A national vocational-training agency runs electronics workshops in its colleges, where trainees still lay adhesive, solder paste and grease by hand.
It invites tenders for a benchtop gantry dispensing robot with a time-pressure controller.

1. Quantity: 300 sets a year.
2. Reach 200 x 200 x 50 mm. Speed 500 mm/s on both horizontal axes, reached within 0.15 s fully loaded, and 200 mm/s vertically.
3. Payload: 2 kg at the tool, 5 kg on the table.
4. Return to a taught point within 0.05 mm.
5. Work up to 150 x 130 mm, and 45 mm high with its fixture. Our fixtures use M4 screws on a four-by-four grid, 120 x 110 mm over the outer holes.
6. It takes our 30 ml Luer-lock syringes, with barrels of 24.8 to 25.5 mm, changed with no more than one hand key.
7. The robot stays within 400 mm wide, 500 mm deep and 500 mm high wherever its axes stand, cords excepted. The controller beside it is at most 120 mm wide. Together they weigh under 25 kg.
8. Supply: 230 V single phase, 150 W for the robot; air up to 7 bar. Our teach pendants have a nine-pin D-sub plug.
9. The tool must not drop when power fails. The stop button must cut drive power even with one fault in its circuit.
10. Drips must not reach the guides. Drives must be adjustable with hand tools while the table stays on.
11. Guides, motors and drive parts are standard trade sizes, so that we can tender spares separately.
12. Price: at most €4,800 a set.
13. The maker should be a machine builder with milling, turning, sheet-metal and welding shops, an electronics bench, and suppliers of castings, extrusions, mouldings, springs, gears, plating and coating.

**Design reasoning**

**1. What has to be moved**

I estimate 1.3 kg for the moving table, 2.1 kg for the head and 0.59 kg for the vertical slide. Full speed in 0.15 s means 0.5 / 0.15 = 3.3 m/s².

- Table: (1.3 + 5) kg x 3.3 = 21 N, plus drag.
- Head: (2.1 + 0.59 + 2) kg x 3.3 = 16 N, plus drag.
- Slide: (0.59 + 2) kg x 9.81 = 25 N of weight, and 9 N to speed it up at the same rate.

**2. A moving table under a fixed beam**

- A table that moves both ways needs 150 + 200 = 350 mm between its columns. Two 30 mm columns make 410 mm, over the 400 mm limit.
- A moving bridge carries beam, columns, head and tool, about 9 kg. That needs 30 N before drag, and a guide on each side.
- I therefore fix the beam. The head runs along it, and the table runs fore and aft below.

The table's centre sits 30 mm ahead of its guide block. This brings the middle of its travel to within 7 mm of the needle, so the needle reaches past every edge of the 170 x 152 mm plate.

**3. One guide on each long axis**

A size 15 block is 61.4 mm long. One block and 200 mm of travel fit a 270 mm rail. Two blocks need 323 mm, longer than the 310 mm base. The price also favours one rail and one block, the same on X and Y.

The cost is tilt. A 50 N load at the table's side edge gives 50 x 0.085 = 4.3 N m, or about 280 N across the 15 mm rail. The guide is rated at 11.4 kN, so strength is ample; stiffness must be measured. Each rail lies against a milled shoulder.

**4. Belts for 500 mm/s**

A 10 mm lead screw would turn at 3,000 rpm, where a stepper has little torque left. A 20-tooth GT2 pulley moves 40 mm a turn, so 500 mm/s needs 750 rpm. At 6,400 steps a turn, one step is 0.006 mm.

| Axis | Needed | Motor | Rated at the belt |
|---|---|---|---|
| X | 16 N + drag | 57 mm, 0.8 N m | 41 N |
| Y | 21 N + drag | 57 mm, 0.8 N m | 41 N |
| Z | 34 N + drag | 42 mm, 0.55 N m | 43 N |

X and Y are rated at about a third of holding torque, Z at half. By the same rule a 42 mm motor gives Y only 29 N, which leaves little for drag.

The X and Y belts are set to 45 N, so no run goes slack at 41 N. All three axes share the idler, tensioner, anchor and clamp. Encoders are left out for the price; each axis homes on an optical sensor.

**5. A tool that stays up**

An extension spring helps the motor to lift the slide. A spring-applied 0.4 N m brake on the motor's rear shaft holds 0.4 / 0.00637 = 63 N at the belt, against 25 N of slide and tool. The slide meets its lower bumper with the needle 1.5 mm above the bare table.

**6. A light frame**

The frame is a 10 mm aluminium deck on two side supports, two extruded columns and an extruded backbone. A steel deck and supports would add about 5 kg and use up the 25 kg allowance.

The columns are 158.5 mm tall, with screw ports and a cable way running their full length. Extrusion gives these directly; milling them from bar would be slow. Dowels at both ends of each column set X square to Y.

**7. Keeping drips out**

- The Y guide lies under a folded cover. The saddle passes below the cover's skirts with 1 mm to spare, then rises outside them to the table.
- The X guide lies inside the beam. A strip closes the beam's window except for two 11.5 mm slots, where the carriage's arms pass. The guide shows through the lower slot, but the needle's tip stays 57 mm or more below it.
- A shutter on the slide closes the head's window, except for up to 9 mm at its foot when the slide is raised.

With four screws out, the Y cover slides out forwards and uncovers notches for the tensioner's spanner and key. The table stays on.

**8. Syringe and fixtures**

The Luer collar sits in a 10.3 mm seat, and a slit acetal bush grips the barrel above it. A 2.5 mm slit would be just shut at 24.8 mm and leave the smallest barrel without grip. The bush's slit is therefore 3.5 mm wide, and lets it close from 25.6 to 25.6 - 3.5 / 3.14 = 24.5 mm. The slit lies midway between two set screws, clear of both. One 1.5 mm key works all the set screws.

The fixture plate has the sixteen M4 threads. Two dowels return it to its place after removal.

**9. Stop circuit and moving leads**

Each of the button's two contacts feeds one relay coil, and the relay contacts are in series. Either relay alone cuts the drives, the brake feed and the dispensing signal.

Only the head has moving leads. A drag chain behind the beam carries them and the air tube. The air tube then lies in a bow that gives slack for the vertical stroke.

**10. An upright controller**

The regulator, reservoir, valve, ejector, supply and board stand in a folded case 97 mm wide. Laid on its side, the 195 mm case would exceed the 120 mm limit.

**Making 300 sets a year**

- *Covers, panels and brackets:* laser cut and mostly folded steel, powder coated or zinc plated. Changes cost no tooling, which serves the price.
- *Deck, carriages, stops, plates and holder:* milled 6061. Guide seats, dowel holes and threads need machining in any case.
- *Columns and backbone:* 6063 profile, sawn and milled.
- *Barrel bush:* turned, as are the model's idlers until bought ones replace them.
- *Bezel and keys:* moulded ABS. The bezel combines board bosses, key openings and screen seat; the keys run to 1,800 a year. Their main walls have 1° of draft.
- *Bought:* guides, motors, brake, belts, pulleys, bearings, sensors, drivers, supplies, air units and drag chain.

**Assembly and service**

1. Dowel and screw the columns to the deck; add the side supports.
2. Build the Y drive, then fit top cover, saddle, Y cover and table.
3. Dowel the backbone to the columns, build the X drive, and close the beam.
4. Build the Z drive on the head, add slide and holder, and close the head.
5. Wire base shell and rear panel as one open tray. Hold it 100 mm below the frame, plug the leads, and raise it. It comes off the same way.
6. Build and leak-test the controller, connect air and trigger, and run in.

**Check against the brief**

1. Quantity: processes chosen for 300 a year; the hours a set takes are still to be worked out.
2. Reach: met, 200 x 200 x 50 mm. Speed and 0.15 s: met by calculation for the motors; drag to be tested. The belt clamps miss it: with 5 kg on the table, an end of the Y belt can see 45 + 21 = 66 N before drag, and its five teeth bear about 50 N.
3. Payload: met by calculation for the motors and the table's guide; missed for the belt clamps, as under 2. The head's tilt under 2 kg, hung 135 mm ahead of its rail's seat, is to be tested. Its guides are strong enough: all 4.7 kg hung there would give 46 x 0.135 / 0.015 = 410 N against 11.4 kN on X, and slide and tool give 25 x 0.085 / 0.037 = 57 N against 2.84 kN on Z.
4. 0.05 mm: to be tested. The single guides and the lack of encoders are the weak spots; a lost step goes unseen until the next homing. The guard's door will cut the drives at each change of work, so the axes must then home again, and the test must include this.
5. Work: met. The plate is 170 x 152 mm, its M4 threads span 120 x 110 mm, and the raised needle clears it by 52.5 mm.
6. Syringes: one key, met. Barrels down to 24.8 mm: met by calculation, as the bush closes to 24.5 mm; the grip is to be tested. The largest, 25.5 mm, has 0.1 mm of play in the open bush, so the bore's tolerance has to be set to keep it.
7. Size: missed until the guard and the longer belt clamps are worked out, with their size and mass. Without them it is met. Width is about 356 mm, from the air gauge to the chain's loop with the head at the right. Depth is 431 mm and height 452 mm. The controller is about 101 mm wide over its screw heads. Mass is estimated at 19 to 20.5 kg; to be weighed.
8. Supply: met by calculation for power. The motor rail takes 4 A x 24 V = 96 W, and brake, shot contact, board and fan about 15 W. With some 15% lost in the supply, that draws 111 / 0.85 = 131 W of the 150 W at 230 V; loads on the eight outputs have to be limited to suit. The pressure regulator and the valve are rated for 7 bar; the vacuum valve, ejector and syringe are still to be confirmed for it. The pendant socket has nine pins; we have to ask the agency how its pendants use them.
9. Power failure: holding is met by calculation, 63 N against 25 N; the slip while the brake closes is to be tested. The Z belt's clamp misses the need: as the brake closes, a belt end can see 63 N and the belt's own 14 N, and its five teeth bear about 50 N. Stop circuit: two channels; fault test to be done.
10. Drips: to be tested. The beam's slots and the foot of the head's window stay partly open, and there are no bellows. Adjustment with the table on: met on X and Y. On X, the strip slides aside with its two screws out, and the spanner enters by a slot in the housing's top. On Z it is to be tried, with the head's cover and shutter off, as one of the tensioner's screws lies behind the spring.
11. Standard sizes: met for guides, motors, belts, pulleys and bearings; missed for idlers, tensioners, belt anchors and belt clamps, which are our own parts. The idlers must become bought GT2 idlers. The axis of one with 20 teeth lies 4.6 mm nearer to the clamped run. This puts a tensioner screw under the Y guard's edge, and the Z tensioner over a screw of the head, so both places have to be worked out. We ask the agency whether drawings will do for tendering the rest.
12. Price: not costed; this has to be done against the €4,800 before release. The bezel's mould, spread over 300 a year, and the guard are the items to watch.
13. Maker: met by the processes above, which the named shops and suppliers cover, except that bare circuit boards need a further supplier.

Two further points stay open. The X and Y motors' 94 N peak is close to the roughly 100 N that the belt bears on ten teeth, so the belt maker must confirm that figure or the motors' current must come down. The clamp grips only five teeth of each belt end, so its hold is to be tested. By that measure five teeth bear 50 N, but a belt end can see up to 94 + 45 = 139 N, and a slip on Z drops the tool. The clamps must grip more teeth: 139 / 10 makes 14 an end on X and Y, and a clamp 56 mm long. At the end of travel the idler's axis is only 23 mm from the clamp's middle, so longer runs and a larger base, or another hold on the belt, have to be worked out. The table is also open at the front and runs 51 mm past the base, so the colleges need a risk assessment for hands. A clear guard must enclose the robot, with the stop and start buttons and the pendant socket outside it and its door's two contacts wired into the stop circuit. Its fit within the size limits, its mass and price, and the axes' run-down have to be worked out.

Not yet in the model that follows:

- Guard and belt clamps: these hold up its release.
- Bought idlers: these do too.

design.py (build123d, millimetres) builds the pieces and their assembly, and ends with product, the parts list, where each made piece names the folder of its shop programs. Its other words: bodies: what moves as one, the first standing still; joins: how the copies of a body hold; joints: a tree, each at 0 in the pose drawn; couples: gears, screws, belts and cables; springs: their two ends; cables: drawn only; order: each copy with the way it comes from, and how far; show: about six seconds of the product at work; carries: the load of its use; yearly: how many are made in a year; spec: the ratings, loads, sizes and flows of such a product; drives: what moves each axis; tools: tool points with their payload; tolerances: datums, sizes and fits that matter, by piece. Part 1 of 4:

FILE: design.py
"""Benchtop gantry dispensing robot, 200 x 200 x 50 mm, with its time-pressure controller."""

import math

from build123d import *


# Stock and screw holes
SHEET, THIN, STRIP_T, PLATE = 1.5, 1, 2, 3  # steel sheet; the inside bend radius is one thickness
BEND = 2 * SHEET
SEAM = 0.2  # gap between folded edges
PITCH = {3: 0.5, 4: 0.7, 5: 0.8, 6: 1}  # ISO 261 coarse threads
CLEAR = {3: 3.4, 4: 4.5, 5: 5.5, 6: 6.6}  # ISO 273 medium
SINK_D = {3: 6.5, 4: 7.5, 5: 9.5}  # counterbores for ISO 4762 heads
SINK = {3: 3.4, 4: 4.4, 5: 5.4}
COUNTERSINK_D, HEAD_SUNK = {3: 6.96, 4: 9.2}, 0.12  # for ISO 10642 screws, and how far their heads lie under the face
WASHER_T = {3: 0.5, 4: 0.8}
CLINCH_HOLE = 4.2  # for M3 clinch nuts and standoffs
LEAD_IN, PILOT_PLAY = 0.5, 0.05  # chamfer and clearance of the bores that locate a part
PRESS, SLIP, BEARING_PRESS = 0.02, 0.02, 0.01  # bores under and over size for dowels, and under size for bearings
RIGHT, LEFT, BACK, FRONT, UP, DOWN = (1, 0, 0), (-1, 0, 0), (0, 1, 0), (0, -1, 0), (0, 0, 1), (0, 0, -1)

# Travel
TRAVEL = 200  # X and Y
Z_DOWN, Z_UP, Z_LOW_RUN = 40, 10, 1  # the slide meets its lower bumper with the needle 1.5 mm over the bare table
OVERRUN, BUMPER_D, BUMPER_H = 2, 10, 8  # from the end of travel to the bumper, which stops a loaded axis from full speed in 3 mm
NOTCH_DEEP, NOTCH_W, NOTCH_R = 4, 26, 6.2  # room for the bumpers in the carriages' ends

# Base
BASE_W, BASE_D, FOOT_H, FOOT_D, SEAM_Z, BASE_TOP = 320, 310, 14, 26, 88, 128
FLOOR = FOOT_H + SHEET
DECK_TOP, DECK_T, DECK_W, DECK_D = 100, 10, 316.8, 306
SUPPORT_X, SUPPORT_T, SUPPORT_FRONT, SUPPORT_STEP = 129, 10, 24, (51, 36)  # the feet stand under the supports; the step clears the buttons' leads
SUPPORT_H = DECK_TOP - DECK_T - FLOOR
SUPPORT_SCREWS_Y, SUPPORT_WINDOWS = (60, 150, 240), ((72, 138), (162, 228), (252, 292))
FEET_Y, SHELL_SCREW_Y = (42, 268), 155
COVER_SCREWS_Y, COVER_SCREW_Z = (38, 222), 96.5
DECK_REAR, CORNER_SCREW_Z = (BASE_D + DECK_D) / 2, DECK_TOP - DECK_T / 2
STOP_AT, START_AT = (-132, 36), (140, 38)
POCKET_X, POCKET_Z, POCKET_W, POCKET_H, POCKET_DEEP = 110, 52.5, 35, 17, 14
POCKET_WALL, POCKET_SCREW_Y, POCKET_SCREWS = 2, 10, 28
DB9_HOLES, DB37_HOLES, DB9_CUT, DB37_CUT = 25, 63.5, (19.5, 11), (57.5, 11)  # IEC 60807-3 shell sizes E and C
REAR_SCREWS_Z = (30, 76)
LIP_W, LIP_H, LIP_NOTCH, LIP_SCREWS = 240, 13, (74, 9), [(-60, 22), (60, 22)]  # the shell's lip carries the rear panel, so that the two are wired as one tray
INLET_AT, DB37_AT, FAN_AT, ROUND_SOCKETS = (94, 52), (0, 30), (-92, 56), ((10, 64), (33, 64), (56, 64))
INLET_CUT, INLET_HOLES, INLET_FLANGE, FAN_HOLES, FAN_T = (27.5, 47.5), 40, 3, 32, 10  # IEC 60320 C14 module; 40 mm fan
SUPPLY_AT, SUPPLY, SUPPLY_HOLES, SUPPLY_PITCH = (42, 185), (159, 97, 30), (117, 77), 9.5
SUPPLY_SCREW_IN = 2  # a screw that enters a supply deeper can touch live parts
DRIVER_X, DRIVERS_Y, DRIVER, DRIVER_HOLES, DRIVER_FOOT = -93, (68, 158, 248), (55, 86, 20), 79, 5  # Z, X and Y drivers
BOARD_AT, BOARD, BOARD_HOLES, BOARD_T, STANDOFF_H = (45, 77), (150, 90), (142, 82), 1.6, 8
EARTH_AT, BOND_AT, REAR_EARTH, TERMINAL_T = (70, 256), (40, 258), (48, 32), 0.8  # the incoming earth has its stud to itself
SOCKET_H, BOARD_R = 7, 2  # height of the boards' sockets, and the boards' corners
PLUGS = {"supply": (58, 37), "motors": (20, 37), "fan": (1, 39), "shot": (-10, 39), "io": (-42, 38), "step x": (-69, 2), "step y": (-69, 20),
         "step z": (-69, -16), "home x": (-56, -39), "home z": (-42, -39), "home y": (-28, -39), "stop": (-11, -39), "start": (6, -39),
         "box": (20, -39), "aux": (37, -39), "pendant": (56, -39), "brake": (39.5, -17)}  # sockets on the motion board

# Columns and beam
COLUMN_X, COLUMN_Y, COLUMN_W, COLUMN_D, COLUMN_WALL = 143, 277, 30, 50, 3
COLUMN_PORTS, PORT_THREAD = [(x, y) for x in (-9, 9) for y in (-8, 19)], 17  # M5 screw ports of the profile
COLUMN_VOIDS, COLUMN_WAY, WAY_D = ((-22, -12.5), (-3.5, 12.5)), 4.5, 14  # the rear void takes the cables
COLUMN_DOWEL, DOWEL_IN = (0, -8), 6  # a dowel in each end of each column sets X square to Y
COLUMN_HOLES, COLUMN_HOLE_Z = 30, 235
BEAM_Z, BEAM_H, BEAM_FRONT, BEAM_D = 309, 106, 214, 92
WINDOW_W, WINDOW_H, STRIP_H = 292, 78, 55
X_BED_Y, BACKBONE_L, WEB_T = 253.5, 316, 6  # the rail's seat
BACKBONE_LOW, BACKBONE_HIGH = -50.5, BEAM_H / 2 - SHEET
BACKBONE_D = BEAM_FRONT + BEAM_D - SHEET - X_BED_Y
LOW_FLANGE, HIGH_FLANGE, RAIL_RIB = 10, 8, (10, -21)
COLUMN_H = BEAM_Z + BACKBONE_LOW - DECK_TOP
HOUSING_SCREWS_X, HOUSING_SCREW_Y = (-110, 0, 110), 280
BACK_LOW, BACK_HIGH = BACKBONE_LOW + LOW_FLANGE / 2, BACKBONE_HIGH - HIGH_FLANGE / 2
BACK_SCREWS = [(-143, BACK_LOW), (0, BACK_HIGH), (143, BACK_HIGH)]
TROUGH_SCREWS, FILTER_SCREWS = [(0, BACK_LOW), (143, BACK_LOW)], [(-143, BACK_HIGH), (-120, BACK_HIGH)]
GROMMET_AT, GROMMET_HOLE = (-45, -26), 16
SPANNER_NOTCH, SPANNER_R, SPANNER_SLOT = (2, 28), 5, (4, 32)  # room round the X jack bolt, and the spanner's slot in the housing's top
CHAIN_Y, CHAIN_W, CHAIN_H, CHAIN_WALL, CHAIN_R, CHAIN_LOW, CHAIN_TURN, CHAIN_END = 322, 19, 14, 2.5, 28, -28, 20, 10
CHAIN_FIXED_X, CHAIN_MOVING_X = 24, 36  # on the beam and on the head, whose bracket stays 30 mm or more from the filter's (ISO 13854, finger)
LEAD_RISE = 20  # the head's leads turn up so far from the chain's moving end, clear of the filter's bracket
FILTER_AT, FILTER_Z = (-131.5, 346), 332.5  # underside of its bracket

# Guides and belt drives. On each bed u runs from idler to motor, v across and h up from the rail's seat.
RAIL_15 = dict(length=270, w=15, h=15, waist=11, pitch=60, holes=5, m=4, head=7.5, sink=5.3, top=28, gap=4.3, wide=34, long=61.4, steel=39.4, bx=26, by=26, deep=5)  # ISO 12090-1 size 15
RAIL_12 = dict(length=130, w=12, h=8, waist=10, pitch=25, holes=5, m=3, head=6, sink=4.5, top=13, gap=3, wide=27, long=34.7, steel=21.7, bx=15, by=20, deep=3.5)  # ISO 12090-2 size 12
SHOULDER_W, SHOULDER_H = 3, 1.5  # datum edge beside each rail
BLOCK_EDGE = (40, 2)  # length and width of the datum edge under the X and Y carriages
NEMA_23 = dict(side=56.4, length=44, holes=47.14, pilot=38.1, boss=1.6, shaft=8, out=21, tail=0, front=5, rear=12, corner=4)
NEMA_17 = dict(side=42.3, length=48, holes=31, pilot=22, boss=2, shaft=5, out=24, tail=11, front=8, rear=9, corner=4.5)
BRAKE_D, BRAKE_L, BRAKE_FLANGE, BRAKE_HUB, BRAKE_LEAD = 36, 24, 4, (12, 9), 12  # power-off brake on the Z motor's tail
TEETH, BELT_PITCH, BELT_W, BELT_H = 20, 2, 10, 13  # GT2
BELT_BACK, BELT_LAND, BELT_TIP = 0.38, 0.25, 0.96  # from the pitch line
PULLEY_R, PULLEY_HUB, PULLEY_FACE = TEETH * BELT_PITCH / (2 * math.pi), 7, 11
IDLER_D, IDLER_RIM, IDLER_W, IDLER_RIB, BEARING = 20, 23, 13, (13, 1.8), (5, 16, 5)  # two 625 bearings
IDLER_R = IDLER_D / 2 + BELT_TIP
TENSIONER_T, TENSIONER_W, TENSIONER_ENDS, TENSIONER_BOSS, TENSIONER_SLOTS = 6, 21, (-11.5, 24), 1.1, ((17, -6), (17, 3))
TAIL_U, TAIL_T = 11.5, 4.5  # the tensioner's tail is lower, so that the belt clamp passes its screws
CARRIAGE_H, CARRIAGE_T, CARRIAGE_L = RAIL_15["top"], 8, 62
ANCHOR_L, ANCHOR_T, ANCHOR_H, ANCHOR_SCREWS, CLAMP_T, CLAMP_SCREW_H = 20, 8, 20, 13, 4, 22
GROOVE_W, GROOVE_DEEP = 1.3, 0.8  # the clamp's grooves take GT2 teeth
CLAMP_STEP = (2.5, 2.4)  # its ends are thinned, to pass the rims of pulley and idler
ANCHOR_V = -BELT_BACK - ANCHOR_T / 2
FLAG_SCREWS, SENSOR_SCREWS = ((-4, -6), (4, -6)), ((-9, -3.3), (-9, 3.3))
SENSOR_LEAD, LEAD_HOLE = 4.5, 8  # the sensor's lead leaves beside its slot, and passes the bed
END_T, END_SCREW = 10, 35  # end blocks and their M4 screws
END_U = TRAVEL / 2 + CARRIAGE_L / 2 - NOTCH_DEEP + OVERRUN + BUMPER_H + END_T / 2
JACK_GAP = 14  # from the end block to the idler's axis; the belts are set to 45 N on X and Y, so that no run goes slack at the rated force, and to 14 N on Z
IDLER_U, MOTOR_U = -(END_U - END_T / 2 - JACK_GAP), 122.5

# X axis, from the beam's centre line
HEAD_X = -TRAVEL / 2
X_RAIL_V, X_MOTOR_V, X_FLAG = -30, 10, (18, 37)
X_RUN, X_SENSOR_HOLE = X_MOTOR_V - PULLEY_R, (HEAD_X - 5, X_FLAG[1] - SENSOR_LEAD)
X_END_V, X_END_SCREWS, X_BUMPER = (-23, 28), (-7, 23), (11.5, 31.5)
X_END_H = X_BED_Y - BEAM_FRONT - STRIP_T
ARM_V, ARM_W = 33.5, 9  # the carriage's arms pass the strip
ARM_SCREWS, ARM_DOWELS = [(u, v) for u in (-27, 3.5) for v in (-ARM_V, ARM_V)], [(-8, -ARM_V), (-8, ARM_V)]

# Y axis and table
SADDLE_U = -TRAVEL / 2
Y_RUN, Y_FLAG_V, Y_END_SCREWS, Y_BUMPER_H = 26.5, -29.5, (-20, 20), 33.5
Y_JACK_X, JACK_NOTCH, JACK_SLIT, KEY_NOTCH = -Y_RUN - IDLER_R, (26, 20), 2.8, (10, 6)  # with the Y cover off, spanner and key reach the tensioner, and the table stays on
Y_COVER_W, Y_COVER_ENDS, Y_COVER_TOP, Y_SKIRT, Y_COVER_SCREWS = 88, (3, 304), 146, 6, (-35, 35)
Y_END_W, Y_END_H = Y_COVER_W - 2 * SHEET - 1, Y_COVER_TOP - SHEET - DECK_TOP
GUARD_V, GUARD_H, GUARD_FOOT, GUARD_FOOT_L, GUARD_SCREWS = 36, 34, 23, 164, [(-65, 54), (65, 54)]
PILLAR_H = BASE_TOP - DECK_TOP - 2 * SHEET  # the pillars that hold the guards down bear the top cover
SADDLE_W, SADDLE_CHEEK, SADDLE_WING, SADDLE_CROWN = 120, 13.5, (7, 11), (82, 14)
Y_CARRIAGE_W, CROWN_SCREWS = 60, [(u, v) for u in (-23, 23) for v in (-22, 22)]
TABLE_W, TABLE_D, TABLE_R, TABLE_TOP, FIXTURE_T, SUB_T, TABLE_Y = 170, 152, 1, 160, 8, 4, 25
SADDLE_H = TABLE_TOP - FIXTURE_T - SUB_T - DECK_TOP - CARRIAGE_H
SADDLE_Y = BASE_D / 2 + SADDLE_U
SADDLE_SCREWS = [(u, v) for u in (-22, 22) for v in (-53, 53)]
TABLE_GRID = [(x * 40, y * 110 / 3) for x in (-1.5, -0.5, 0.5, 1.5) for y in (-1.5, -0.5, 0.5, 1.5)]
TABLE_SCREWS = [(x, y) for x in (-75, 0, 75) for y in (-68.5, 0, 68.5)]
TABLE_DOWELS = [(-40, 0), (40, 0)]
TABLE_JACKS = [(x, y + (7 if y < 0 else -7)) for x, y in TABLE_SCREWS]  # tapped for levelling screws

# Head and Z axis: x across, y up from the beam's centre line, z forward from the Z rail's seat
Z_BED_Y, Z_PLATE_T, Z_PLATE_ENDS = 203, 8, (-56, 140)
HEAD_W, HEAD_FRONT, HEAD_REAR, HEAD_LOW, HEAD_NOTCH, HEAD_TOP = 75, 41, -87, -57.5, 57.5, 143
HEAD_BEND, HEAD_WINDOW = 2.5, (45, 1)
HEAD_IN = HEAD_W / 2 - THIN
PLATE_SIDE_SCREWS, FLOOR_SIDE_SCREW, BACK_SIDE_SCREW = (-44, 64.5, 87), (64, -75), (127, -80.5)
FLOOR_FRONT_SCREW = (FLOOR_SIDE_SCREW[0], -18)  # on the right only
HEAD_FLOOR_T, HEAD_FLOOR_SCREWS, HEAD_BACK_SCREWS, BRACKET_SCREWS = 8, (-20, 8), (-29.5, 29.5), (6, 18)
BRACKET_X, BRACKET_SCREW_Z, BRACKET_W, BRACKET_JOG, HEAD_GROMMET = 12, -74, 24, (-89, -111), (-14, 82)
Z_RAIL_AT, Z_BLOCKS, Z_RUN, Z_CLAMP, Z_MOTOR, Z_FLAG = (21, 23.5), (20, 57), -1.5, 46, 118, (-28.5, 9)
Z_PAD, Z_SLIDE_X, Z_ARM_W, Z_ARM_END, TOOL_RIB = (5, 71), (-2, 7.5, 35.5), 48, -58.5, (18, -20)
SHUTTER_LAP, SHUTTER_SCREWS = 4, ((-12, 7), (21, 38.5))  # the shutter laps the cover's window by so much, over the whole stroke
Z_LOW_STOP, Z_HIGH_STOP = Z_PAD[0] - Z_DOWN - Z_LOW_RUN - BUMPER_H, Z_PAD[1] + Z_UP + OVERRUN + BUMPER_H
Z_IDLER, Z_SENSOR_HOLE = Z_LOW_STOP + JACK_GAP, (Z_FLAG[0] + SENSOR_LEAD, 78)
LOW_STOP_H, LOW_STOP_SINK, LOW_STOP_SCREWS, HIGH_STOP_SCREWS, Z_BUMPER = 25, 12, (-29, 29), ((28, 6), (28, 16)), (19.5, 19)
SPRING_POSTS, SPRING_X, SPRING_H, SPRING_D, SPRING_WIRE, POST_NECK = (25, 108), -7.5, 32, 7, 0.7, 3
SPRING_FITTED, SPRING_FREE, SPRING_COILS = SPRING_POSTS[1] - SPRING_POSTS[0] - POST_NECK, 52, 58

# Tool plate, holder and syringe
TOOL_Z, TOOL_T, HOLDER_T, HOLDER_W, NEEDLE_Z = 48.5, 8, 11, 42, 85
HOLDER_TOP, HOLDER_KNEE, HOLDER_LOW, CLAMP_ARM_T, SEAT_W, SEAT_T = -5, -53, -77, 9, 22, 7
HOLDER_Z = TOOL_Z + TOOL_T
TOOL_SCREWS, TOOL_SINK, KEY_HOLE = [(0, -34), (0, -53)], 7, 3.8
TOOL_DOWELS = [(-5.5, -24.5), (5.5, -45)]  # locate the tool plate on the slide
HOLDER_SCREWS, HOLDER_DOWELS = [(x, y) for x in (-14.5, 14.5) for y in (-19, -53)], [(-12, -24), (12, -24)]
HOLDER_SPARE = [(x, y) for x in (-8.5, 8.5) for y in (-16.5, -30.5)]  # tapped for a valve in place of the syringe
BARREL_D, BARREL_BORE, BARREL_L, LUER_D = 25, 22.6, 111, 10  # 30 ml barrel, ISO 80369-7 Luer lock
BUSH_D, BUSH_BORE, BUSH_RIM, BUSH_RIM_T, BUSH_SLIT, BUSH_TURN = 30, 25.6, 34, 3, 3.5, -22.5  # the bush closes on moulded barrels of 24.8 to 25.5
SEAT_BORE, SEAT_LEAD = LUER_D + 0.3, 1.25  # the chamfer leads the Luer collar in, and leaves a land for the barrel's shoulder
BARB_D, CAP_HOSE_D, CAP_HOSE, CAP_CLAMPS, ELBOW_Z = 7, 9.6, (13.5, 35), (15.5, 27.5), 40  # a hose of 6 x 9 as stretched on its two barbs; heights from the barrel's top
HOSE_BOW = (60, 25)  # the air tube bows so far right of the syringe and behind it, as slack for the Z stroke
THUMB_AT, SET_SCREW_ANGLES, NEEDLE_L = (-17, -10), (-45, 0, 45), 36.5

# Controller: x across, y up from its underside, z forward from the bezel's rim
CASE_AT, CASE_W, CASE_H, CASE_D, CASE_R = (-215, 105, 5), 97, 195, 162, 6
CASE_IN = CASE_W / 2 - SHEET
CASE_SCREWS_Y, CASE_SCREWS_Z, CASE_LIP, CASE_JOINT = (33, 168.5), (-6.5, -154.5), 15, -26
CASE_FEET = [(x, z) for x in (-35, 35) for z in (-10, -150)]
BEZEL_T, BEZEL_WALL, BEZEL_BAND, BEZEL_STEP, BEZEL_GROOVE, DRAFT = 13, 2.5, 76, 1, 22.5, 1
FRAME, FRAME_Y, SCREEN, SCREEN_AT = (65, 52), 144.5, (48, 34), (-1, 143.5)
KEY, KEYS = (18, 12), [(x, y) for y in (92.5, 76) for x in (-24, 0, 24)]
PRESSURE_AT, PRESSURE_NECK, VACUUM_AT, VACUUM_NECK = (22.5, 45), 18, (-20, 45), 12
PANEL_BOSSES, CARD_BOSSES = [(x, y) for x in (-37, 37) for y in (11, 185)], [(x, y) for x in (-32, 32) for y in (64, 108, 172)]
CARD, CARD_Y, CARD_Z, CARD_HOLE, SWITCH_H = (76, 118), 118, 4.1, 2.5, 5  # controller board
CARD_PLUGS = {"supply": (18, 171), "valve": (0, 171), "trigger": (-16, 171), "screen": (-33, 140)}
RIBBON_WAY = [(-41, -14), (-37, -1), (-42, 6.5)]  # x and z of the screen's ribbon, through the front panel's window and round the board's edge
GAUGE_PINS, NOZZLE, NOZZLE_H = {"pressure": (16, 114), "vacuum": (-14, 114)}, (10.5, 15.75), 2.5  # the 40PC sensors' 3 mm nozzles lie along the board: root and mouth below the pins
SMALL_SUPPLY, SMALL_SUPPLY_AT, SMALL_SUPPLY_HOLES, SMALL_SUPPLY_PITCH = (78, 51, 28), (150, -82), 55, 7.62  # on the right wall
VALVE_AT, VALVE_T, VALVE_HOLES = (80, -100), 18, [(-17.5, 9), (17.5, 9)]
RESERVOIR_AT, EJECTOR_AT, FOOT_HOLES = (4, -100), (-18, -80), 30  # on the floor
CASE_INLET, CASE_TRIGGER, AIR_IN, AIR_OUT = (-12, 155), (-24, 105), (-22, 45), (8, 101.5)
CASE_EARTH, CASE_BOND, WALL_EARTH = (-10, 75), (25, 178), (125, -137)  # two studs in the back, one in the right wall


def place(origin, way=UP, x_way=None):
    """A place whose z axis points along way."""
    return Location(Plane(origin=origin, x_dir=x_way, z_dir=way))


def grid(along_x, along_y, centre=(0, 0)):
    """The four corners of a hole pattern."""
    return [(centre[0] + i * along_x / 2, centre[1] + j * along_y / 2) for i in (-1, 1) for j in (-1, 1)]


def level(points, z):
    return [(x, y, z) for x, y in points]


def shifted(points, x, y):
    return [(u + x, v + y) for u, v in points]


def span(size, centre=0):
    return centre - size / 2, centre + size / 2


def rail_holes(rail):
    return [(k - (rail["holes"] - 1) / 2) * rail["pitch"] for k in range(rail["holes"])]


# Features, each added to the part that is being built
def block(xs, ys, zs, mode=Mode.ADD):
    with Locations((sum(xs) / 2, sum(ys) / 2, sum(zs) / 2)):
        Box(abs(xs[1] - xs[0]), abs(ys[1] - ys[0]), abs(zs[1] - zs[0]), mode=mode)


def rounds(points, way, d, length, mode=Mode.ADD):
    with Locations(*[place(p, way) for p in points]):
        Cylinder(d / 2, length, align=(Align.CENTER, Align.CENTER, Align.MIN), mode=mode)


def holes(points, way, d, depth):
    rounds(points, way, d, depth, Mode.SUBTRACT)


def tapped(points, way, m, depth):
    """Blind threads, drilled three pitches deeper."""
    holes(points, way, m, depth)
    holes(points, way, m - PITCH[m], depth + 3 * PITCH[m])


def tapped_short(points, way, m, thickness):
    """Drilled through, and threaded to two pitches short of the far face."""
    holes(points, way, m, thickness - 2 * PITCH[m])
    holes(points, way, m - PITCH[m], thickness)


def lead_in(points, way, d, size=LEAD_IN):
    """Chamfers at the mouths of bores."""
    with Locations(*[place(p, way) for p in points]):
        Cone(d / 2 + size, d / 2, size, align=(Align.CENTER, Align.CENTER, Align.MIN), mode=Mode.SUBTRACT)


def reamed(points, way, d, depth):
    """Blind dowel holes, drilled a little deeper."""
    holes(points, way, d, depth)
    holes(points, way, round(d - 0.2, 1), depth + 1.5)
    lead_in(points, way, d)


def counterbored(points, way, m, depth, sink=None):
    holes(points, way, CLEAR[m], depth)
    holes(points, way, SINK_D[m], sink or SINK[m])


def countersunk(points, way, m, depth):
    with Locations(*[place(p, Vector(way) * -1) for p in points]):
        CounterSinkHole(CLEAR[m] / 2, COUNTERSINK_D[m] / 2, depth, counter_sink_angle=90)


def pads(plane, points, size, radius, depth, mode=Mode.ADD, taper=0):
    """Rounded rectangles, extruded from a plane."""
    with BuildSketch(plane, mode=Mode.PRIVATE) as outline:
        with Locations(*points):
            RectangleRounded(*size, radius)
    extrude(outline.sketch, amount=depth, dir=plane.z_dir, taper=taper, mode=mode)


def windows(plane, points, size, radius, depth):
    pads(plane, points, size, radius, depth, Mode.SUBTRACT)


def bumper_notches(v, height):
    windows(Plane.XY, [(u, v) for u in span(CARRIAGE_L - 2 * NOTCH_DEEP + NOTCH_W)], (NOTCH_W, NOTCH_W), NOTCH_R, height)


def block_edge(v):
    """The datum edge that lies against the side of a guide block at v."""
    block(span(BLOCK_EDGE[0]), span(BLOCK_EDGE[1], v - (RAIL_15["wide"] + BLOCK_EDGE[1]) / 2), (-SHOULDER_H, 0))


def prism(plane, corners, depth, mode=Mode.ADD, radius=0, rounded=()):
    """A polygon extruded from a plane; the corners listed in rounded get the radius."""
    with BuildSketch(plane, mode=Mode.PRIVATE) as outline:
        Polygon(*corners, align=None)
        if rounded:
            fillet([v for v in outline.vertices() if any(math.dist((v.X, v.Y), corners[k]) < 0.01 for k in rounded)], radius)
    extrude(outline.sketch, amount=depth, dir=plane.z_dir, mode=mode)


def hexagon(z, flats, height, mode=Mode.ADD):
    with BuildSketch(Plane.XY.offset(z), mode=Mode.PRIVATE) as outline:
        RegularPolygon(flats / 2, 6, major_radius=False)
    extrude(outline.sketch, amount=height, dir=UP, mode=mode)


def turned(profile, mode=Mode.ADD):
    """A profile of (radius, z) revolved about z."""
    with BuildSketch(Plane.XZ, mode=Mode.PRIVATE) as half:
        Polygon(*profile, align=None)
    revolve(half.sketch, Axis.Z, mode=mode)


def fold(start, end, out, up, t=SHEET, outside=None):
    """A right-angled bend along the sharp outer corner from start to end; its flange faces out and rises along up."""
    outside = outside or 2 * t
    start, end, out, up = map(Vector, (start, end, out, up))
    with BuildSketch(Plane(origin=start + (up - out) * outside, x_dir=out, z_dir=out.cross(up)), mode=Mode.PRIVATE) as corner:
        Circle(outside)
        Circle(outside - t, mode=Mode.SUBTRACT)
        Rectangle(outside, outside, align=(Align.MIN, Align.MAX), mode=Mode.INTERSECT)
    extrude(corner.sketch, amount=(end - start).length, dir=(end - start).normalized())


def facing_back(y):
    """A plane across y with x to the left and its own y up."""
    return Plane(origin=(0, y, 0), x_dir=LEFT, z_dir=BACK)


def facing_front(y):
    """A plane across y with x to the right and its own y up."""
    return Plane(origin=(0, y, 0), x_dir=RIGHT, z_dir=FRONT)


# Base. Origins lie on the centre line, under the front face.
SUPPLY_SCREWS = grid(*SUPPLY_HOLES, SUPPLY_AT)
DRIVER_SCREWS = [(DRIVER_X, y + end) for y in DRIVERS_Y for end in span(DRIVER_HOLES)]
BOARD_SCREWS = grid(*BOARD_HOLES) + [(0, 0)]
HOUSING_FOOT = [(x, POCKET_SCREW_Y) for x in span(POCKET_SCREWS, POCKET_X)]
FEET = [(x, y) for x in (-SUPPORT_X, SUPPORT_X) for y in FEET_Y]
SHELL_SCREWS = [(-SUPPORT_X, SHELL_SCREW_Y), (SUPPORT_X, SHELL_SCREW_Y)]
REAR_SCREWS = [(x, z) for x in (-SUPPORT_X, SUPPORT_X) for z in REAR_SCREWS_Z]
COLUMN_SCREWS = [p for x in (-COLUMN_X, COLUMN_X) for p in shifted(COLUMN_PORTS, x, COLUMN_Y)]
COLUMN_DOWELS = [(x + COLUMN_DOWEL[0], COLUMN_Y + COLUMN_DOWEL[1]) for x in (-COLUMN_X, COLUMN_X)]
CABLE_WAYS = [(x, COLUMN_Y + COLUMN_WAY) for x in (-COLUMN_X, COLUMN_X)]
SUPPORT_SCREWS = [(x, y) for x in (-SUPPORT_X, SUPPORT_X) for y in SUPPORT_SCREWS_Y]


def make_base_shell():
    half, high, rear = BASE_W / 2, SEAM_Z - SEAM - FOOT_H, BASE_D - SHEET
    with BuildPart() as shell:
        block((BEND - half, half - BEND), (BEND, rear - BEND), (0, SHEET))
        fold((-LIP_W / 2, rear, 0), (LIP_W / 2, rear, 0), BACK, UP)
        block(span(LIP_W), (rear - SHEET, rear), (BEND, LIP_H))
        block(span(LIP_NOTCH[0], DB37_AT[0]), (rear - SHEET, rear), (LIP_NOTCH[1], LIP_H), Mode.SUBTRACT)
        holes([(x, rear, z - FOOT_H) for x, z in LIP_SCREWS], FRONT, CLINCH_HOLE, SHEET)
        fold((BEND - half, 0, 0), (half - BEND, 0, 0), FRONT, UP)
        block((-half, half), (0, SHEET), (BEND, high))
        for side in (-1, 1):
            fold((side * half, BEND, 0), (side * half, rear - BEND, 0), (side, 0, 0), UP)
            block((side * half, side * (half - SHEET)), (SHEET + SEAM, rear - SEAM), (BEND, high))
        windows(facing_front(SHEET), [(POCKET_X, POCKET_Z - FOOT_H)], (POCKET_W, POCKET_H), 0.8, SHEET)
        windows(Plane.XY, [(-47, 36 + 9 * k) for k in range(10)], (24, 4), 1.9, SHEET)  # air inlet
        holes(level(FEET, 0), UP, CLEAR[6], SHEET)
        holes(level(SHELL_SCREWS, 0), UP, CLEAR[4], SHEET)
        holes(level(SUPPLY_SCREWS + HOUSING_FOOT, 0), UP, CLEAR[3], SHEET)
        holes(level(DRIVER_SCREWS + shifted(BOARD_SCREWS, *BOARD_AT), 0), UP, CLINCH_HOLE, SHEET)
        holes(level([EARTH_AT, BOND_AT], 0), UP, 4, SHEET)
    return shell.part


def make_rear_panel():  # x to the left, y up from the floor
    def seen(points):
        return [(-x, z) for x, z in points]
    with BuildPart() as panel:
        pads(Plane.XY, [(0, (FOOT_H + SEAM_Z - SEAM) / 2)], (BASE_W, SEAM_Z - SEAM - FOOT_H), 1, SHEET)
        windows(Plane.XY, seen([INLET_AT]), INLET_CUT, 1, SHEET)
        windows(Plane.XY, seen([DB37_AT]), DB37_CUT, 2, SHEET)
        for rise, width in ((-15, 20), (-9, 32), (-3, 36), (3, 36), (9, 32), (15, 20)):
            windows(Plane.XY, seen(shifted([FAN_AT], 0, rise)), (width, 3.6), 1.7, SHEET)
        holes(level(seen(ROUND_SOCKETS), 0), UP, 16.2, SHEET)
        holes(level(seen(REAR_SCREWS), 0), UP, CLEAR[4], SHEET)
        holes(level(seen([REAR_EARTH]), 0), UP, 4, SHEET)
        holes(level(seen(LIP_SCREWS + grid(FAN_HOLES, FAN_HOLES, FAN_AT) + [(x, DB37_AT[1]) for x in span(DB37_HOLES, DB37_AT[0])]), 0), UP, CLEAR[3], SHEET)
        holes(level(seen([(x, INLET_AT[1]) for x in span(INLET_HOLES, INLET_AT[0])]), 0), UP, CLINCH_HOLE, SHEET)
    return panel.part


Y_JACK_Y = BASE_D / 2 - END_U - END_T / 2  # the jack bolt's head bears here
NOTCH_X, NOTCH_Y = COLUMN_X - COLUMN_W / 2 - 0.5, COLUMN_Y - COLUMN_D / 2 - 0.5  # round the columns


def make_top_cover():  # z = 0 is its top; its notches open to the rear, so that it comes off with the beam in place
    half, low = BASE_W / 2, SEAM_Z - BASE_TOP
    with BuildPart() as cover:
        block((BEND - half, half - BEND), (BEND, NOTCH_Y), (-SHEET, 0))
        block((-NOTCH_X, NOTCH_X), (NOTCH_Y, BASE_D - BEND), (-SHEET, 0))
        fold((BEND - half, 0, 0), (half - BEND, 0, 0), FRONT, DOWN)
        block((-half, half), (0, SHEET), (low, -BEND))
        fold((-NOTCH_X, BASE_D, 0), (NOTCH_X, BASE_D, 0), BACK, DOWN)
        block((-NOTCH_X, NOTCH_X), (BASE_D - SHEET, BASE_D), (low, -BEND))
        for side in (-1, 1):
            fold((side * half, BEND, 0), (side * half, NOTCH_Y, 0), (side, 0, 0), DOWN)
            block((side * half, side * (half - SHEET)), (SHEET + SEAM, BASE_D), (low, -BEND))
            holes([(side * half, y, COVER_SCREW_Z - BASE_TOP) for y in COVER_SCREWS_Y], (-side, 0, 0), CLEAR[3], SHEET)
        block(span(2 * GUARD_V + 1), span(2 * END_U, BASE_D / 2), (-SHEET, 0), Mode.SUBTRACT)
        windows(Plane.XY.offset(-SHEET), [(0, y) for y in span(2 * END_U, BASE_D / 2)], (Y_END_W + 1, END_T + 1), 0.5, SHEET)
        windows(Plane.XY.offset(-SHEET), [(0, Y_JACK_Y)], (Y_END_W + 1, 2 * JACK_SLIT), 0.5, SHEET)  # for the spanner, under the Y cover
        windows(Plane.XY.offset(-SHEET), [(Y_JACK_X - 0.5, BASE_D / 2 + IDLER_U + TENSIONER_SLOTS[1][0])], KEY_NOTCH, 2.5, SHEET)  # for the key, under the Y cover
        holes(level([STOP_AT], 0), DOWN, 16.2, SHEET)
        holes(level([START_AT], 0), DOWN, 19.2, SHEET)
    return cover.part


def make_corner_cover():  # closes the top cover's notch behind a column; y = 0 lies on the deck's rear edge, z = 0 is its top
    with BuildPart() as cover:
        block(span(COLUMN_W), (0, SHEET), (SEAM_Z - BASE_TOP, -BEND))
        fold((-COLUMN_W / 2, SHEET, 0), (COLUMN_W / 2, SHEET, 0), BACK, DOWN)
        block(span(COLUMN_W), (COLUMN_Y + COLUMN_D / 2 + 0.5 - DECK_REAR, SHEET - BEND), (-SHEET, 0))
        holes([(0, 0, CORNER_SCREW_Z - BASE_TOP)], BACK, CLEAR[3], SHEET)
    return cover.part


def make_deck():  # z = 0 is the Y rail's seat
    def on_bed(points):
        return [(-v, BASE_D / 2 + u, 0) for u, v in points]
    motor = (MOTOR_U, Y_RUN + PULLEY_R)
    with BuildPart() as deck:
        pads(Plane.XY.offset(-DECK_T), [(0, BASE_D / 2)], (DECK_W, DECK_D), 3, DECK_T)
        block((RAIL_15["w"] / 2, RAIL_15["w"] / 2 + SHOULDER_W), span(RAIL_15["length"], BASE_D / 2), (0, SHOULDER_H))
        windows(Plane.XY.offset(-DECK_T), [(x, y) for x in (-88, 88) for y in (77, 183)], (56, 92), 12, DECK_T)
        windows(Plane.XY.offset(-DECK_T), [(-motor[1], BASE_D / 2 + motor[0] + 10)], (58, 84), 7, DECK_T - WEB_T)
        holes(on_bed([motor]), DOWN, NEMA_23["pilot"] + PILOT_PLAY, DECK_T)
        lead_in([(-motor[1], BASE_D / 2 + motor[0], -WEB_T)], UP, NEMA_23["pilot"] + PILOT_PLAY)
        holes(on_bed(grid(NEMA_23["holes"], NEMA_23["holes"], motor)), DOWN, 4, DECK_T)
        tapped_short(on_bed([(u, 0) for u in rail_holes(RAIL_15)] + [(u, v) for u in (-END_U, END_U) for v in Y_END_SCREWS]), DOWN, 4, DECK_T)
        holes(on_bed(shifted(TENSIONER_SLOTS, IDLER_U, Y_RUN + IDLER_R) + shifted(SENSOR_SCREWS, SADDLE_U, Y_FLAG_V)), DOWN, 3, DECK_T)
        holes(on_bed(GUARD_SCREWS + [(u, -v) for u, v in GUARD_SCREWS]), DOWN, 3, DECK_T)
        holes(level([STOP_AT, START_AT], 0), DOWN, 18, DECK_T)
        holes(level(CABLE_WAYS, 0), DOWN, WAY_D, DECK_T)
        windows(Plane.XY.offset(-DECK_T), [(Y_JACK_X, Y_JACK_Y - JACK_NOTCH[1] / 2)], JACK_NOTCH, NOTCH_R, DECK_T)
        holes(level(COLUMN_DOWELS, 0), DOWN, 4 + SLIP, DECK_T)
        lead_in(level(COLUMN_DOWELS, 0), DOWN, 4 + SLIP)
        counterbored(level(SUPPORT_SCREWS, 0), DOWN, 5, DECK_T)
        counterbored(level(COLUMN_SCREWS, -DECK_T), UP, 5, DECK_T)
        for side in (-1, 1):
            tapped([(side * DECK_W / 2, y, COVER_SCREW_Z - DECK_TOP) for y in COVER_SCREWS_Y], (-side, 0, 0), 3, 6)
            tapped([(side * COLUMN_X, DECK_REAR, CORNER_SCREW_Z - DECK_TOP)], FRONT, 3, 6)
    return deck.part


def make_side_support():  # z = 0 stands on the shell's floor
    with BuildPart() as support:
        block(span(SUPPORT_T), (SUPPORT_FRONT, BASE_D - SHEET), (0, SUPPORT_H))
        chamfer(support.edges().filter_by(Axis.X).group_by(Axis.Z)[-1].sort_by(Axis.Y)[-1], 4)  # clears the corner cover
        windows(Plane.YZ.offset(-SUPPORT_T / 2), [(SUPPORT_STEP[0] - 30, SUPPORT_STEP[1] + 30)], (60, 60), 9, SUPPORT_T)
        for front, rear in SUPPORT_WINDOWS:
            windows(Plane.YZ.offset(-SUPPORT_T / 2), [((front + rear) / 2, 42)], (rear - front, 44), 9, SUPPORT_T)
        tapped([(0, y, SUPPORT_H) for y in SUPPORT_SCREWS_Y], DOWN, 5, 17)
        tapped([(0, y, 0) for y in FEET_Y], UP, 6, 13)
        tapped([(0, SHELL_SCREW_Y, 0)], UP, 4, 10)
        tapped([(0, BASE_D - SHEET, z - FLOOR) for z in REAR_SCREWS_Z], FRONT, 4, 10)
    return support.part


def make_socket_housing():  # the pocket of the pendant socket; z = 0 stands on the shell's floor
    rise, rear = POCKET_Z - FLOOR, POCKET_DEEP + POCKET_WALL
    with BuildPart() as housing:
        block(span(POCKET_W + 7), (SHEET, rear), (0, rise + POCKET_H / 2 + 3.5))
        block(span(POCKET_W + 7), (SHEET, BEND + 0.5), (0, 2), Mode.SUBTRACT)  # clears the shell's bend
        windows(facing_front(POCKET_DEEP), [(0, rise)], (POCKET_W + 1, POCKET_H + 1), 2.2, POCKET_DEEP)  # round corners
        windows(facing_front(rear), [(0, rise)], DB9_CUT, 2.2, POCKET_WALL)
        holes([(x, POCKET_DEEP, rise) for x in span(DB9_HOLES)], BACK, CLEAR[3], POCKET_WALL)
        tapped([(x, POCKET_SCREW_Y, 0) for x in span(POCKET_SCREWS)], UP, 3, 6)
    return housing.part


def column_section():
    with BuildSketch() as section:
        RectangleRounded(COLUMN_W, COLUMN_D, 1)
        for front, rear in COLUMN_VOIDS:
            with Locations((0, (front + rear) / 2)):
                RectangleRounded(COLUMN_W - 2 * COLUMN_WALL, rear - front, 1, mode=Mode.SUBTRACT)
        with Locations((0, COLUMN_PORTS[1][1] - 0.5)):
            RectangleRounded(8, 7, 1, mode=Mode.SUBTRACT)
        with Locations(*COLUMN_PORTS):
            Circle((5 - PITCH[5]) / 2, mode=Mode.SUBTRACT)
    return section.sketch


def make_left_column():  # the two accessory holes are in the outer face
    section, outer = column_section(), -COLUMN_W / 2
    with BuildPart() as column:
        extrude(section, amount=COLUMN_H)
        holes(level(COLUMN_PORTS, 0), UP, 5, PORT_THREAD)
        holes(level(COLUMN_PORTS, COLUMN_H), DOWN, 5, PORT_THREAD)
        for z, way in ((0, UP), (COLUMN_H, DOWN)):
            reamed(level([COLUMN_DOWEL], z), way, 4 - PRESS, DOWEL_IN)
        holes([(outer, -COLUMN_HOLES / 2, COLUMN_HOLE_Z - DECK_TOP)], RIGHT, 3, COLUMN_WALL)
        tapped([(outer, COLUMN_HOLES / 2, COLUMN_HOLE_Z - DECK_TOP)], RIGHT, 3, 5)
    return column.part


def make_right_column():
    left = make_left_column()
    with BuildPart() as column:
        mirror(left, about=Plane.YZ)
    return column.part


# Belt drive, the same on all three axes, in the bed's u, v, h
def make_tensioner():  # origin under the idler's axis
    with BuildPart() as slider:
        pads(Plane.XY, [(sum(TENSIONER_ENDS) / 2, 0)], (TENSIONER_ENDS[1] - TENSIONER_ENDS[0], TENSIONER_W), 2, TENSIONER_T)
        block((TAIL_U, TENSIONER_ENDS[1]), span(TENSIONER_W), (TAIL_T, TENSIONER_T), Mode.SUBTRACT)
        rounds([(0, 0, TENSIONER_T)], UP, 8, TENSIONER_BOSS)
        with BuildSketch():
            with Locations(*TENSIONER_SLOTS):
                SlotCenterToCenter(4, CLEAR[3])
        extrude(amount=TENSIONER_T, mode=Mode.SUBTRACT)
        holes([(0, 0, 0)], UP, 4, TENSIONER_T + TENSIONER_BOSS)
        tapped([(TENSIONER_ENDS[0], 0, TENSIONER_T / 2)], RIGHT, 3, 6)
    return slider.part


def make_idler():  # origin in the middle of the belt; a rib parts its two bearings
    seat, tread, rim, end, face = (BEARING[1] - BEARING_PRESS) / 2, IDLER_D / 2, IDLER_RIM / 2, IDLER_W / 2, PULLEY_FACE / 2
    half = [(IDLER_RIB[0] / 2, IDLER_RIB[1] / 2), (seat, IDLER_RIB[1] / 2), (seat, end - LEAD_IN), (seat + LEAD_IN, end), (rim, end), (rim, face), (tread, face)]
    with BuildPart() as idler:
        turned(half + [(r, -z) for r, z in reversed(half)])
    return idler.part


def make_belt_anchor():  # v = 0 is the belt's pitch line, h = 0 the carriage's underside
    with BuildPart() as anchor:
        block(span(ANCHOR_L), span(ANCHOR_T, ANCHOR_V), (-ANCHOR_H, 0))
        tapped([(u, ANCHOR_V, 0) for u in span(ANCHOR_SCREWS)], DOWN, 3, 9)
        holes([(0, -BELT_BACK, CLAMP_SCREW_H - CARRIAGE_H)], FRONT, 4, ANCHOR_T)
    return anchor.part


def make_belt_clamp():  # a toe clamp: it stands on its heel and grips five teeth of each belt end
    with BuildPart() as clamp:
        block(span(ANCHOR_L), (BELT_LAND, BELT_LAND + CLAMP_T), (-ANCHOR_H, -0.5))
        block(span(ANCHOR_L), (-BELT_BACK, BELT_LAND), (-2.5, -0.5))
        with BuildSketch(facing_back(BELT_LAND)):
            with Locations((0, -ANCHOR_H)):
                with GridLocations(BELT_PITCH, 1, ANCHOR_L // BELT_PITCH, 1):
                    SlotOverall(2 * BELT_W + 2, GROOVE_W, rotation=90)
        extrude(amount=GROOVE_DEEP, mode=Mode.SUBTRACT)
        for end in span(ANCHOR_L):
            block(span(2 * CLAMP_STEP[0], end), span(2 * CLAMP_STEP[1], BELT_LAND + CLAMP_T), (-ANCHOR_H, 0), Mode.SUBTRACT)
        holes([(0, BELT_LAND, CLAMP_SCREW_H - CARRIAGE_H)], BACK, CLEAR[4], CLAMP_T)
    return clamp.part


def make_home_flag():  # origin over the blade, on the carriage's underside
    with BuildPart() as flag:
        block(span(15), (-10, THIN / 2 - 2 * THIN), (-THIN, 0))
        fold((-7.5, THIN / 2, 0), (7.5, THIN / 2, 0), BACK, DOWN, THIN)
        block(span(15), span(THIN), (-22, -2 * THIN))
        holes(level(FLAG_SCREWS, 0), DOWN, CLEAR[3], THIN)
    return flag.part


# Y axis
def make_y_end_block():
    with BuildPart() as end:
        block(span(END_T), span(Y_END_W), (0, Y_END_H))
        for side in (-1, 1):  # clears the bends of the Y cover
            block(span(END_T), (side * Y_END_W / 2, side * (Y_END_W / 2 - 2)), (Y_END_H - 2, Y_END_H), Mode.SUBTRACT)
        counterbored([(0, v, Y_END_H) for v in Y_END_SCREWS], DOWN, 4, Y_END_H, Y_END_H + 5.5 - END_SCREW)
        tapped([(0, v, Y_END_H) for v in Y_COVER_SCREWS], DOWN, 3, 6)
        holes([(-END_T / 2, 0, Y_BUMPER_H)], RIGHT, 3, END_T)
        holes([(-END_T / 2, side * (Y_RUN + IDLER_R), TENSIONER_T / 2) for side in (-1, 1)], RIGHT, CLEAR[3], END_T)
    return end.part


def make_y_guard():  # closes the slot under the Y cover; its ends bridge the pulleys
    with BuildPart() as guard:
        block(span(GUARD_FOOT_L), (GUARD_V - SHEET + BEND, GUARD_V + GUARD_FOOT), (0, SHEET))
        fold((-GUARD_FOOT_L / 2, GUARD_V - SHEET, 0), (GUARD_FOOT_L / 2, GUARD_V - SHEET, 0), FRONT, UP)
        block(span(GUARD_FOOT_L), (GUARD_V - SHEET, GUARD_V), (BEND, GUARD_H))
        block(span(2 * END_U - END_T - 1), (GUARD_V - SHEET, GUARD_V), (GUARD_H - 7.5, GUARD_H))
        holes(level(GUARD_SCREWS, 0), UP, CLEAR[3], SHEET)
    return guard.part


def make_y_cover():  # z = 0 is its top
    half, (front, rear), low = Y_COVER_W / 2, Y_COVER_ENDS, BASE_TOP + 2 - Y_COVER_TOP
    with BuildPart() as cover:
        block((BEND - half, half - BEND), (front + BEND, rear), (-SHEET, 0))
        fold((BEND - half, front, 0), (half - BEND, front, 0), FRONT, DOWN)
        block((-half, half), (front, front + SHEET), (low, -BEND))
        for side in (-1, 1):
            fold((side * half, front + BEND, 0), (side * half, rear, 0), (side, 0, 0), DOWN)
            block((side * half, side * (half - SHEET)), (front + SHEET + SEAM, rear), (-Y_SKIRT, -BEND))
        holes([(x, y, 0) for x in Y_COVER_SCREWS for y in span(2 * END_U, BASE_D / 2)], DOWN, CLEAR[3], SHEET)
    return cover.part


def make_y_carriage():  # origin on the guide block
    with BuildPart() as carriage:
        block(span(CARRIAGE_L), span(Y_CARRIAGE_W), (0, CARRIAGE_T))
        block_edge(0)
        bumper_notches(0, CARRIAGE_T)
        counterbored(level(grid(RAIL_15["bx"], RAIL_15["by"]), CARRIAGE_T), DOWN, 4, CARRIAGE_T)
        counterbored([(u, Y_RUN + ANCHOR_V, CARRIAGE_T) for u in span(ANCHOR_SCREWS)], DOWN, 3, CARRIAGE_T)
        holes([(u, Y_FLAG_V - v, 0) for u, v in FLAG_SCREWS], UP, 3, CARRIAGE_T)
        holes(level(CROWN_SCREWS, 0), UP, 4, CARRIAGE_T)
    return carriage.part

def make_saddle():  # its groove sits over the Y carriage, and its cheeks pass the Y cover
    cheek, groove, (under, over), (crown, top) = SADDLE_W / 2 - SADDLE_CHEEK, Y_CARRIAGE_W / 2 + 0.1, SADDLE_WING, SADDLE_CROWN
    half = [(groove, CARRIAGE_T), (groove, under), (SADDLE_W / 2, under), (SADDLE_W / 2, SADDLE_H), (cheek, SADDLE_H), (cheek, over), (crown / 2, over), (crown / 2, top)]
    with BuildPart() as saddle:
        prism(Plane.YZ.offset(-CARRIAGE_L / 2), half + [(-v, h) for v, h in reversed(half)], CARRIAGE_L)
        bumper_notches(0, top)
        countersunk(level(CROWN_SCREWS, top), DOWN, 4, top - CARRIAGE_T)
        holes(level(SADDLE_SCREWS, SADDLE_H), DOWN, 4, SADDLE_H - under)
    return saddle.part


def make_sub_plate():
    with BuildPart() as plate:
        pads(Plane.XY, [(0, 0)], (TABLE_W, TABLE_D), TABLE_R, SUB_T)
        holes(level(TABLE_SCREWS, 0), UP, 3, SUB_T)
        holes(level(TABLE_DOWELS, 0), UP, 3 - PRESS, SUB_T)
        lead_in(level(TABLE_DOWELS, SUB_T), DOWN, 3 - PRESS)
        countersunk([(-v, SADDLE_Y - TABLE_Y + u, SUB_T) for u, v in SADDLE_SCREWS], DOWN, 4, SUB_T)
    return plate.part


def make_fixture_plate():
    with BuildPart() as plate:
        pads(Plane.XY, [(0, 0)], (TABLE_W, TABLE_D), TABLE_R, FIXTURE_T)
        tapped_short(level(TABLE_GRID, FIXTURE_T), DOWN, 4, FIXTURE_T)
        holes(level(TABLE_JACKS, 0), UP, 3, FIXTURE_T)
        reamed(level(TABLE_DOWELS, 0), UP, 3 + SLIP, SUB_T + 0.5)
        counterbored(level(TABLE_SCREWS, FIXTURE_T), DOWN, 3, FIXTURE_T)
    return plate.part


# Beam: x along it, y up from its centre line, z forward from the X rail's seat
HOUSING_FRONT = X_BED_Y - BEAM_FRONT
HOUSING_REAR = HOUSING_FRONT - BEAM_D


def backbone_section(stock=0):
    """The extruded channel as (y, z), with machining stock on the rail's seat and the foot."""
    low, high, (rib, rib_top), edge = BACKBONE_LOW, BACKBONE_HIGH, RAIL_RIB, X_RAIL_V - RAIL_15["w"] / 2
    front = [(edge - SHOULDER_W, 0), (edge - SHOULDER_W, SHOULDER_H), (edge, SHOULDER_H), (edge, 0)] if not stock else []
    face = SHOULDER_H + stock if stock else 0
    return [(low - stock, face), *front, (high, face), (high, -BACKBONE_D), (high - HIGH_FLANGE, -BACKBONE_D), (high - HIGH_FLANGE, -WEB_T), (rib_top, -WEB_T),
            (rib_top, -rib), (low + LOW_FLANGE, -rib), (low + LOW_FLANGE, -BACKBONE_D), (low - stock, -BACKBONE_D)]


def make_backbone():
    motor = (MOTOR_U, X_MOTOR_V)
    with BuildPart() as beam:
        prism(Plane.YZ.offset(-BACKBONE_L / 2), backbone_section(), BACKBONE_L)
        holes([(u, X_RAIL_V, 0) for u in rail_holes(RAIL_15)], DOWN, 4, RAIL_RIB[0])
        holes(level([motor], 0), DOWN, NEMA_23["pilot"] + PILOT_PLAY, WEB_T)
        lead_in(level([motor], -WEB_T), UP, NEMA_23["pilot"] + PILOT_PLAY)
        holes(level(grid(NEMA_23["holes"], NEMA_23["holes"], motor) + [(u, v) for u in (-END_U, END_U) for v in X_END_SCREWS], 0), DOWN, 4, WEB_T)
        holes(level(shifted(TENSIONER_SLOTS, IDLER_U, X_RUN + IDLER_R) + shifted(SENSOR_SCREWS, HEAD_X + X_FLAG[0], X_FLAG[1]), 0), DOWN, 3, WEB_T)
        holes(level([X_SENSOR_HOLE], 0), DOWN, LEAD_HOLE, WEB_T)
        windows(Plane.XY.offset(-WEB_T), [(-BACKBONE_L / 2, sum(SPANNER_NOTCH) / 2)], (BACKBONE_L - 2 * END_U - END_T, SPANNER_NOTCH[1] - SPANNER_NOTCH[0]), SPANNER_R, WEB_T)
        holes([(x, BACKBONE_LOW, X_BED_Y - y) for x, y in COLUMN_SCREWS], BACK, CLEAR[5], LOW_FLANGE)
        holes([(x, BACKBONE_LOW, X_BED_Y - y) for x, y in CABLE_WAYS], BACK, WAY_D, LOW_FLANGE)
        holes([(x, BACKBONE_LOW, X_BED_Y - y) for x, y in COLUMN_DOWELS], BACK, 4 + SLIP, LOW_FLANGE)
        lead_in([(x, BACKBONE_LOW, X_BED_Y - y) for x, y in COLUMN_DOWELS], BACK, 4 + SLIP)
        holes([(x, BACKBONE_HIGH, X_BED_Y - y) for x, y in COLUMN_SCREWS], FRONT, 9, HIGH_FLANGE)  # for the column screws and their driver
        holes([(x, BACKBONE_HIGH, X_BED_Y - HOUSING_SCREW_Y) for x in HOUSING_SCREWS_X], FRONT, 3, HIGH_FLANGE)
        tapped(level(BACK_SCREWS + TROUGH_SCREWS + FILTER_SCREWS, -BACKBONE_D), UP, 3, 8)
    return beam.part


def make_x_end_block():  # carries the strip, a bumper and the jack screw
    with BuildPart() as end:
        block(span(END_T), X_END_V, (0, X_END_H))
        counterbored([(0, v, X_END_H) for v in X_END_SCREWS], DOWN, 4, X_END_H, X_END_H + 5.5 - END_SCREW)
        tapped([(0, 0, X_END_H)], DOWN, 3, 6)
        holes([(-END_T / 2, *X_BUMPER)], RIGHT, 3, END_T)
        holes([(-END_T / 2, X_RUN + IDLER_R, TENSIONER_T / 2)], RIGHT, CLEAR[3], END_T)
    return end.part


ARM_H = X_BED_Y - Z_BED_Y - Z_PLATE_T - CARRIAGE_H


def make_x_carriage():  # z = 0 lies on the guide block
    with BuildPart() as carriage:
        block(span(CARRIAGE_L), (X_RAIL_V - RAIL_15["wide"] / 2 - BLOCK_EDGE[1], ARM_V + ARM_W / 2), (0, CARRIAGE_T))
        block_edge(X_RAIL_V)
        bumper_notches(X_BUMPER[0], CARRIAGE_T)
        for v in (-ARM_V, ARM_V):
            block(span(CARRIAGE_L), span(ARM_W, v), (CARRIAGE_T, ARM_H))
        counterbored(level(grid(RAIL_15["bx"], RAIL_15["by"], (0, X_RAIL_V)), CARRIAGE_T), DOWN, 4, CARRIAGE_T)
        counterbored([(u, X_RUN + ANCHOR_V, CARRIAGE_T) for u in span(ANCHOR_SCREWS)], DOWN, 3, CARRIAGE_T)
        holes(level(ARM_SCREWS, 0), UP, 4, ARM_H)
        holes(level(ARM_DOWELS, 0), UP, 4 - PRESS, ARM_H)
        lead_in(level(ARM_DOWELS, ARM_H), DOWN, 4 - PRESS)
        tapped(level(shifted(FLAG_SCREWS, *X_FLAG), 0), UP, 3, 6)
    return carriage.part


def make_beam_housing():
    half, high, front = BASE_W / 2, BEAM_H / 2, HOUSING_FRONT
    with BuildPart() as housing:
        block((BEND - half, half - BEND), (BEND - high, high - BEND), (front - SHEET, front))
        for side in (-1, 1):
            fold((side * half, BEND - high, front), (side * half, high - BEND, front), (side, 0, 0), DOWN)
            block((side * half, side * (half - SHEET)), span(BEAM_H - 2 * SHEET - 2 * SEAM), (HOUSING_REAR, front - BEND))
            fold((BEND - half, side * high, front), (half - BEND, side * high, front), (0, side, 0), DOWN)
            block((-half, half), (side * high, side * (high - SHEET)), (HOUSING_REAR, front - BEND))
        for side in (-1, 1):
            block((side * NOTCH_X, side * half), (-high, SHEET - high), (HOUSING_REAR, X_BED_Y - NOTCH_Y), Mode.SUBTRACT)
        windows(Plane.XY.offset(front - SHEET), [(0, 0)], (WINDOW_W, WINDOW_H), 0.8, SHEET)
        holes([(x, high, X_BED_Y - HOUSING_SCREW_Y) for x in HOUSING_SCREWS_X], FRONT, CLEAR[3], SHEET)
        windows(facing_front(high), [(-END_U - END_T / 2 - 1, SPANNER_SLOT[1] / 2)], SPANNER_SLOT, 1.9, SHEET)  # over the jack bolt
    return housing.part


def make_beam_strip():
    with BuildPart() as strip:
        pads(Plane.XY, [(0, 0)], (WINDOW_W - 0.6, STRIP_H), 0.5, STRIP_T)
        holes([(-END_U, 0, 0), (END_U, 0, 0)], UP, CLEAR[3], STRIP_T)
    return strip.part


def make_beam_back():
    with BuildPart() as back:
        pads(Plane.XY, [(0, 0)], (BASE_W - 2 * SHEET - 0.6, BEAM_H - 2 * SHEET - 0.6), 1, SHEET)
        holes(level(BACK_SCREWS + TROUGH_SCREWS + FILTER_SCREWS, 0), UP, CLEAR[3], SHEET)
        holes(level([GROMMET_AT], 0), UP, GROMMET_HOLE, SHEET)
    return back.part


CHAIN_Z = X_BED_Y - CHAIN_Y
CHAIN_SCREWS = (-6, 2)


def make_chain_trough():  # z = 0 lies on the beam's back
    shelf, (left, right), deep = CHAIN_LOW - CHAIN_H / 2, (-14, 152), CHAIN_Z - CHAIN_W / 2 - 3 - HOUSING_REAR
    with BuildPart() as trough:
        block((left, right), (BACK_LOW - 5, shelf - BEND), (-SHEET, 0))
        fold((left, shelf, 0), (right, shelf, 0), UP, FRONT)
        block((left, right), (shelf - SHEET, shelf), (deep + BEND, -BEND))
        fold((left, shelf - SHEET, deep), (right, shelf - SHEET, deep), DOWN, BACK)
        block((left, right), (shelf - SHEET + BEND, shelf + 10), (deep, deep + SHEET))
        holes(level(TROUGH_SCREWS, 0), DOWN, CLEAR[3], SHEET)
        holes([(CHAIN_FIXED_X + x, shelf, CHAIN_Z - HOUSING_REAR) for x in CHAIN_SCREWS], FRONT, CLINCH_HOLE, SHEET)
    return trough.part
